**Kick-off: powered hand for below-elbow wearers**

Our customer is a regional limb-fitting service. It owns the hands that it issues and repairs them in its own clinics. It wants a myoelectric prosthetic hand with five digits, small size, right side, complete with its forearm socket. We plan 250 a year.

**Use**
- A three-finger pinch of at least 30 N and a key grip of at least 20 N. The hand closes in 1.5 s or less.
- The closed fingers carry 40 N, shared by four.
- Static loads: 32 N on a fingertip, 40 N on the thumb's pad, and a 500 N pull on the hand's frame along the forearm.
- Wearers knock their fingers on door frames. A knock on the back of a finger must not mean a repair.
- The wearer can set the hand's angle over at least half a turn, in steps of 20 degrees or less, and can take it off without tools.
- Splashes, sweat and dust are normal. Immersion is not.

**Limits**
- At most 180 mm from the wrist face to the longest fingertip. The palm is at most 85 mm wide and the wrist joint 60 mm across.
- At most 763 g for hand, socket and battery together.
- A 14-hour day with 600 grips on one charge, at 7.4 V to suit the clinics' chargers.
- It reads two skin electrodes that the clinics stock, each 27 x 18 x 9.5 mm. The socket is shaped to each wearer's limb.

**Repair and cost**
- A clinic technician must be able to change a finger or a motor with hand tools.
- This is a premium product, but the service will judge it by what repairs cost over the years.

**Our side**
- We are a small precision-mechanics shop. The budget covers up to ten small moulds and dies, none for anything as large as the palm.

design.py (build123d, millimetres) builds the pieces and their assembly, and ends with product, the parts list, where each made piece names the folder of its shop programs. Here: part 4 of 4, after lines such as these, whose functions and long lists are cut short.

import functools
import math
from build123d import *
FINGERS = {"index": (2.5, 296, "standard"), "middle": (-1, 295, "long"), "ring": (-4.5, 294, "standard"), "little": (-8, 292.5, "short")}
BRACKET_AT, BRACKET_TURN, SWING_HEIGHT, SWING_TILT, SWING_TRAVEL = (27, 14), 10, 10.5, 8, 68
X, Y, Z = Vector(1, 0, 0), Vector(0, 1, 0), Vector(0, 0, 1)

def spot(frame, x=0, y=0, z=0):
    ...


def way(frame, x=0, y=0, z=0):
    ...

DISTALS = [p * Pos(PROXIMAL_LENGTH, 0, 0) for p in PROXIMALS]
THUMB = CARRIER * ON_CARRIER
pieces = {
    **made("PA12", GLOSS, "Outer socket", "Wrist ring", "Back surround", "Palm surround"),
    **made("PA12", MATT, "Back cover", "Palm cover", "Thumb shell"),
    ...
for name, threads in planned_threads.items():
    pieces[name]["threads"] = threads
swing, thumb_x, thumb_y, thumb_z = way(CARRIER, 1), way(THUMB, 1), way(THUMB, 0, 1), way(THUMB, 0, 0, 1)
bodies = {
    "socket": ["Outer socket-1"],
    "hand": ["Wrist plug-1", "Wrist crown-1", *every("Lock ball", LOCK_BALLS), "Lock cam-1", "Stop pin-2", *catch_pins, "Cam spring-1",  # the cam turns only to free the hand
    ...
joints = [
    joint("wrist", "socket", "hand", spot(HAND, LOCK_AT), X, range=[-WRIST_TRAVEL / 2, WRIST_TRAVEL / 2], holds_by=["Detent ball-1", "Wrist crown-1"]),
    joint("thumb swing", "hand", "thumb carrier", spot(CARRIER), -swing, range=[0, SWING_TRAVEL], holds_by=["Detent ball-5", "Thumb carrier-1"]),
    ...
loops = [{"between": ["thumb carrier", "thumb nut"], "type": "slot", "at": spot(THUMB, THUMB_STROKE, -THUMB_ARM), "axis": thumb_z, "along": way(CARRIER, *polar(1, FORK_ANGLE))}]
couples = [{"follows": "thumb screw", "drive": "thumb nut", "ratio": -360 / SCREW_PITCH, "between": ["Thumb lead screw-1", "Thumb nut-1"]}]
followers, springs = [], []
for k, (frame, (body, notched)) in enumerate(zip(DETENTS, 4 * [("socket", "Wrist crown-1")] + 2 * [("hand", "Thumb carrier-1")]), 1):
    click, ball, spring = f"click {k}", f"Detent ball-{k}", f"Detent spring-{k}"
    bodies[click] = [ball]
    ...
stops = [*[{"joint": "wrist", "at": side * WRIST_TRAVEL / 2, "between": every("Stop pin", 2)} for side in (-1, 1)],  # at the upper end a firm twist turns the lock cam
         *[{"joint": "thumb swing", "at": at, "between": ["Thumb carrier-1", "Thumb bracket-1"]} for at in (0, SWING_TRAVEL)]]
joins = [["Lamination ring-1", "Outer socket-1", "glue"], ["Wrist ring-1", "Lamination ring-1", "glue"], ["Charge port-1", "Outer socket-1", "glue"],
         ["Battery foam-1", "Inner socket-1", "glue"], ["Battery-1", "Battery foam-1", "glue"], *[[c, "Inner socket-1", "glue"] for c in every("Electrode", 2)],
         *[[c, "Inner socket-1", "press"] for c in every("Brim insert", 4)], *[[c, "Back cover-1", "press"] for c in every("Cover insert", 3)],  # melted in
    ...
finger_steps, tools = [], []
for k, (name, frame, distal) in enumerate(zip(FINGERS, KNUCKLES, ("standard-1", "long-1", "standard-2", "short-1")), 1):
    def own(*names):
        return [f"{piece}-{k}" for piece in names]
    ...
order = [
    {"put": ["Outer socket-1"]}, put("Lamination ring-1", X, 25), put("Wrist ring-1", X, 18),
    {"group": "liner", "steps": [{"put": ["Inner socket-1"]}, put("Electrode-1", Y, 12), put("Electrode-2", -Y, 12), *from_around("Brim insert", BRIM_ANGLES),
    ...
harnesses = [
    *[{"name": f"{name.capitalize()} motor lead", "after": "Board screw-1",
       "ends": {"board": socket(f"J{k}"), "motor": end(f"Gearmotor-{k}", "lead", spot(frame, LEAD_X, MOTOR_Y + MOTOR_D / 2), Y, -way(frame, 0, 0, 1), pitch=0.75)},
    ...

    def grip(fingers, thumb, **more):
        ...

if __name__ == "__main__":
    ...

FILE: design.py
    product = {
        "name": "Myoelectric prosthetic hand on its forearm socket",
        "yearly": 250,  # of this size and side
        "pieces": pieces, "bodies": bodies, "joins": joins, "joints": joints, "loops": loops, "couples": couples, "followers": followers, "springs": springs, "stops": stops,
        "slings": [["Gaiter-1", "hand", "thumb"]],  # its folds open without stretching, and it stops nothing: on the back 67 mm of skin span at most 52
        "bends": [["Gaiter-1", c] for c in ("Thumb carrier-1", "Knuckle pin-5", "Pivot screw-5", "Thumb nut-1", "Lead clip-1", "Small pivot screw-9")],
        "drives": [*[{"joint": name, "by": [f"Gearmotor-{k}", f"Motor shaft-{k}"], "rated": 0.35, "peak": 1.6, "speed": 76} for k, name in enumerate(FINGERS, 1)],
                   {"joint": "thumb", "by": ["Gearmotor-5", "Thumb motor shaft-1"], "rated": 0.5, "peak": 1.9, "speed": 62}],
        "tools": tools,
        "spec": {"grams": 763, "volts": 7.4,
                 "loads": [{"on": "Tip pad long-1", "newtons": 32, "way": -way(DISTALS[1], 0, 1), "at": spot(DISTALS[1], 30, 6)},
                           {"on": "Thumb pad-1", "newtons": 40, "way": -thumb_y, "at": spot(THUMB, 62)}, {"on": "Chassis-1", "newtons": 500, "way": X}]},
        "harnesses": harnesses,
        "order": order,
        "show": [grip((50, 60, 62, 64), 0), grip((50, 60, 62, 64), 59.5),  # key grip
                 grip((0, 0, 0, 0), 0), {"move": {"thumb swing": SWING_TRAVEL, "wrist": 90}, "seconds": 1},
                 grip((44.5, 44.5, 68, 70), 60), grip((0, 0, 0, 0), 0),  # tripod grip
                 {"move": {"thumb swing": 0, "wrist": 0}, "seconds": 1}],
        "stands": False, "mounted": ["Inner socket-1"],
    }
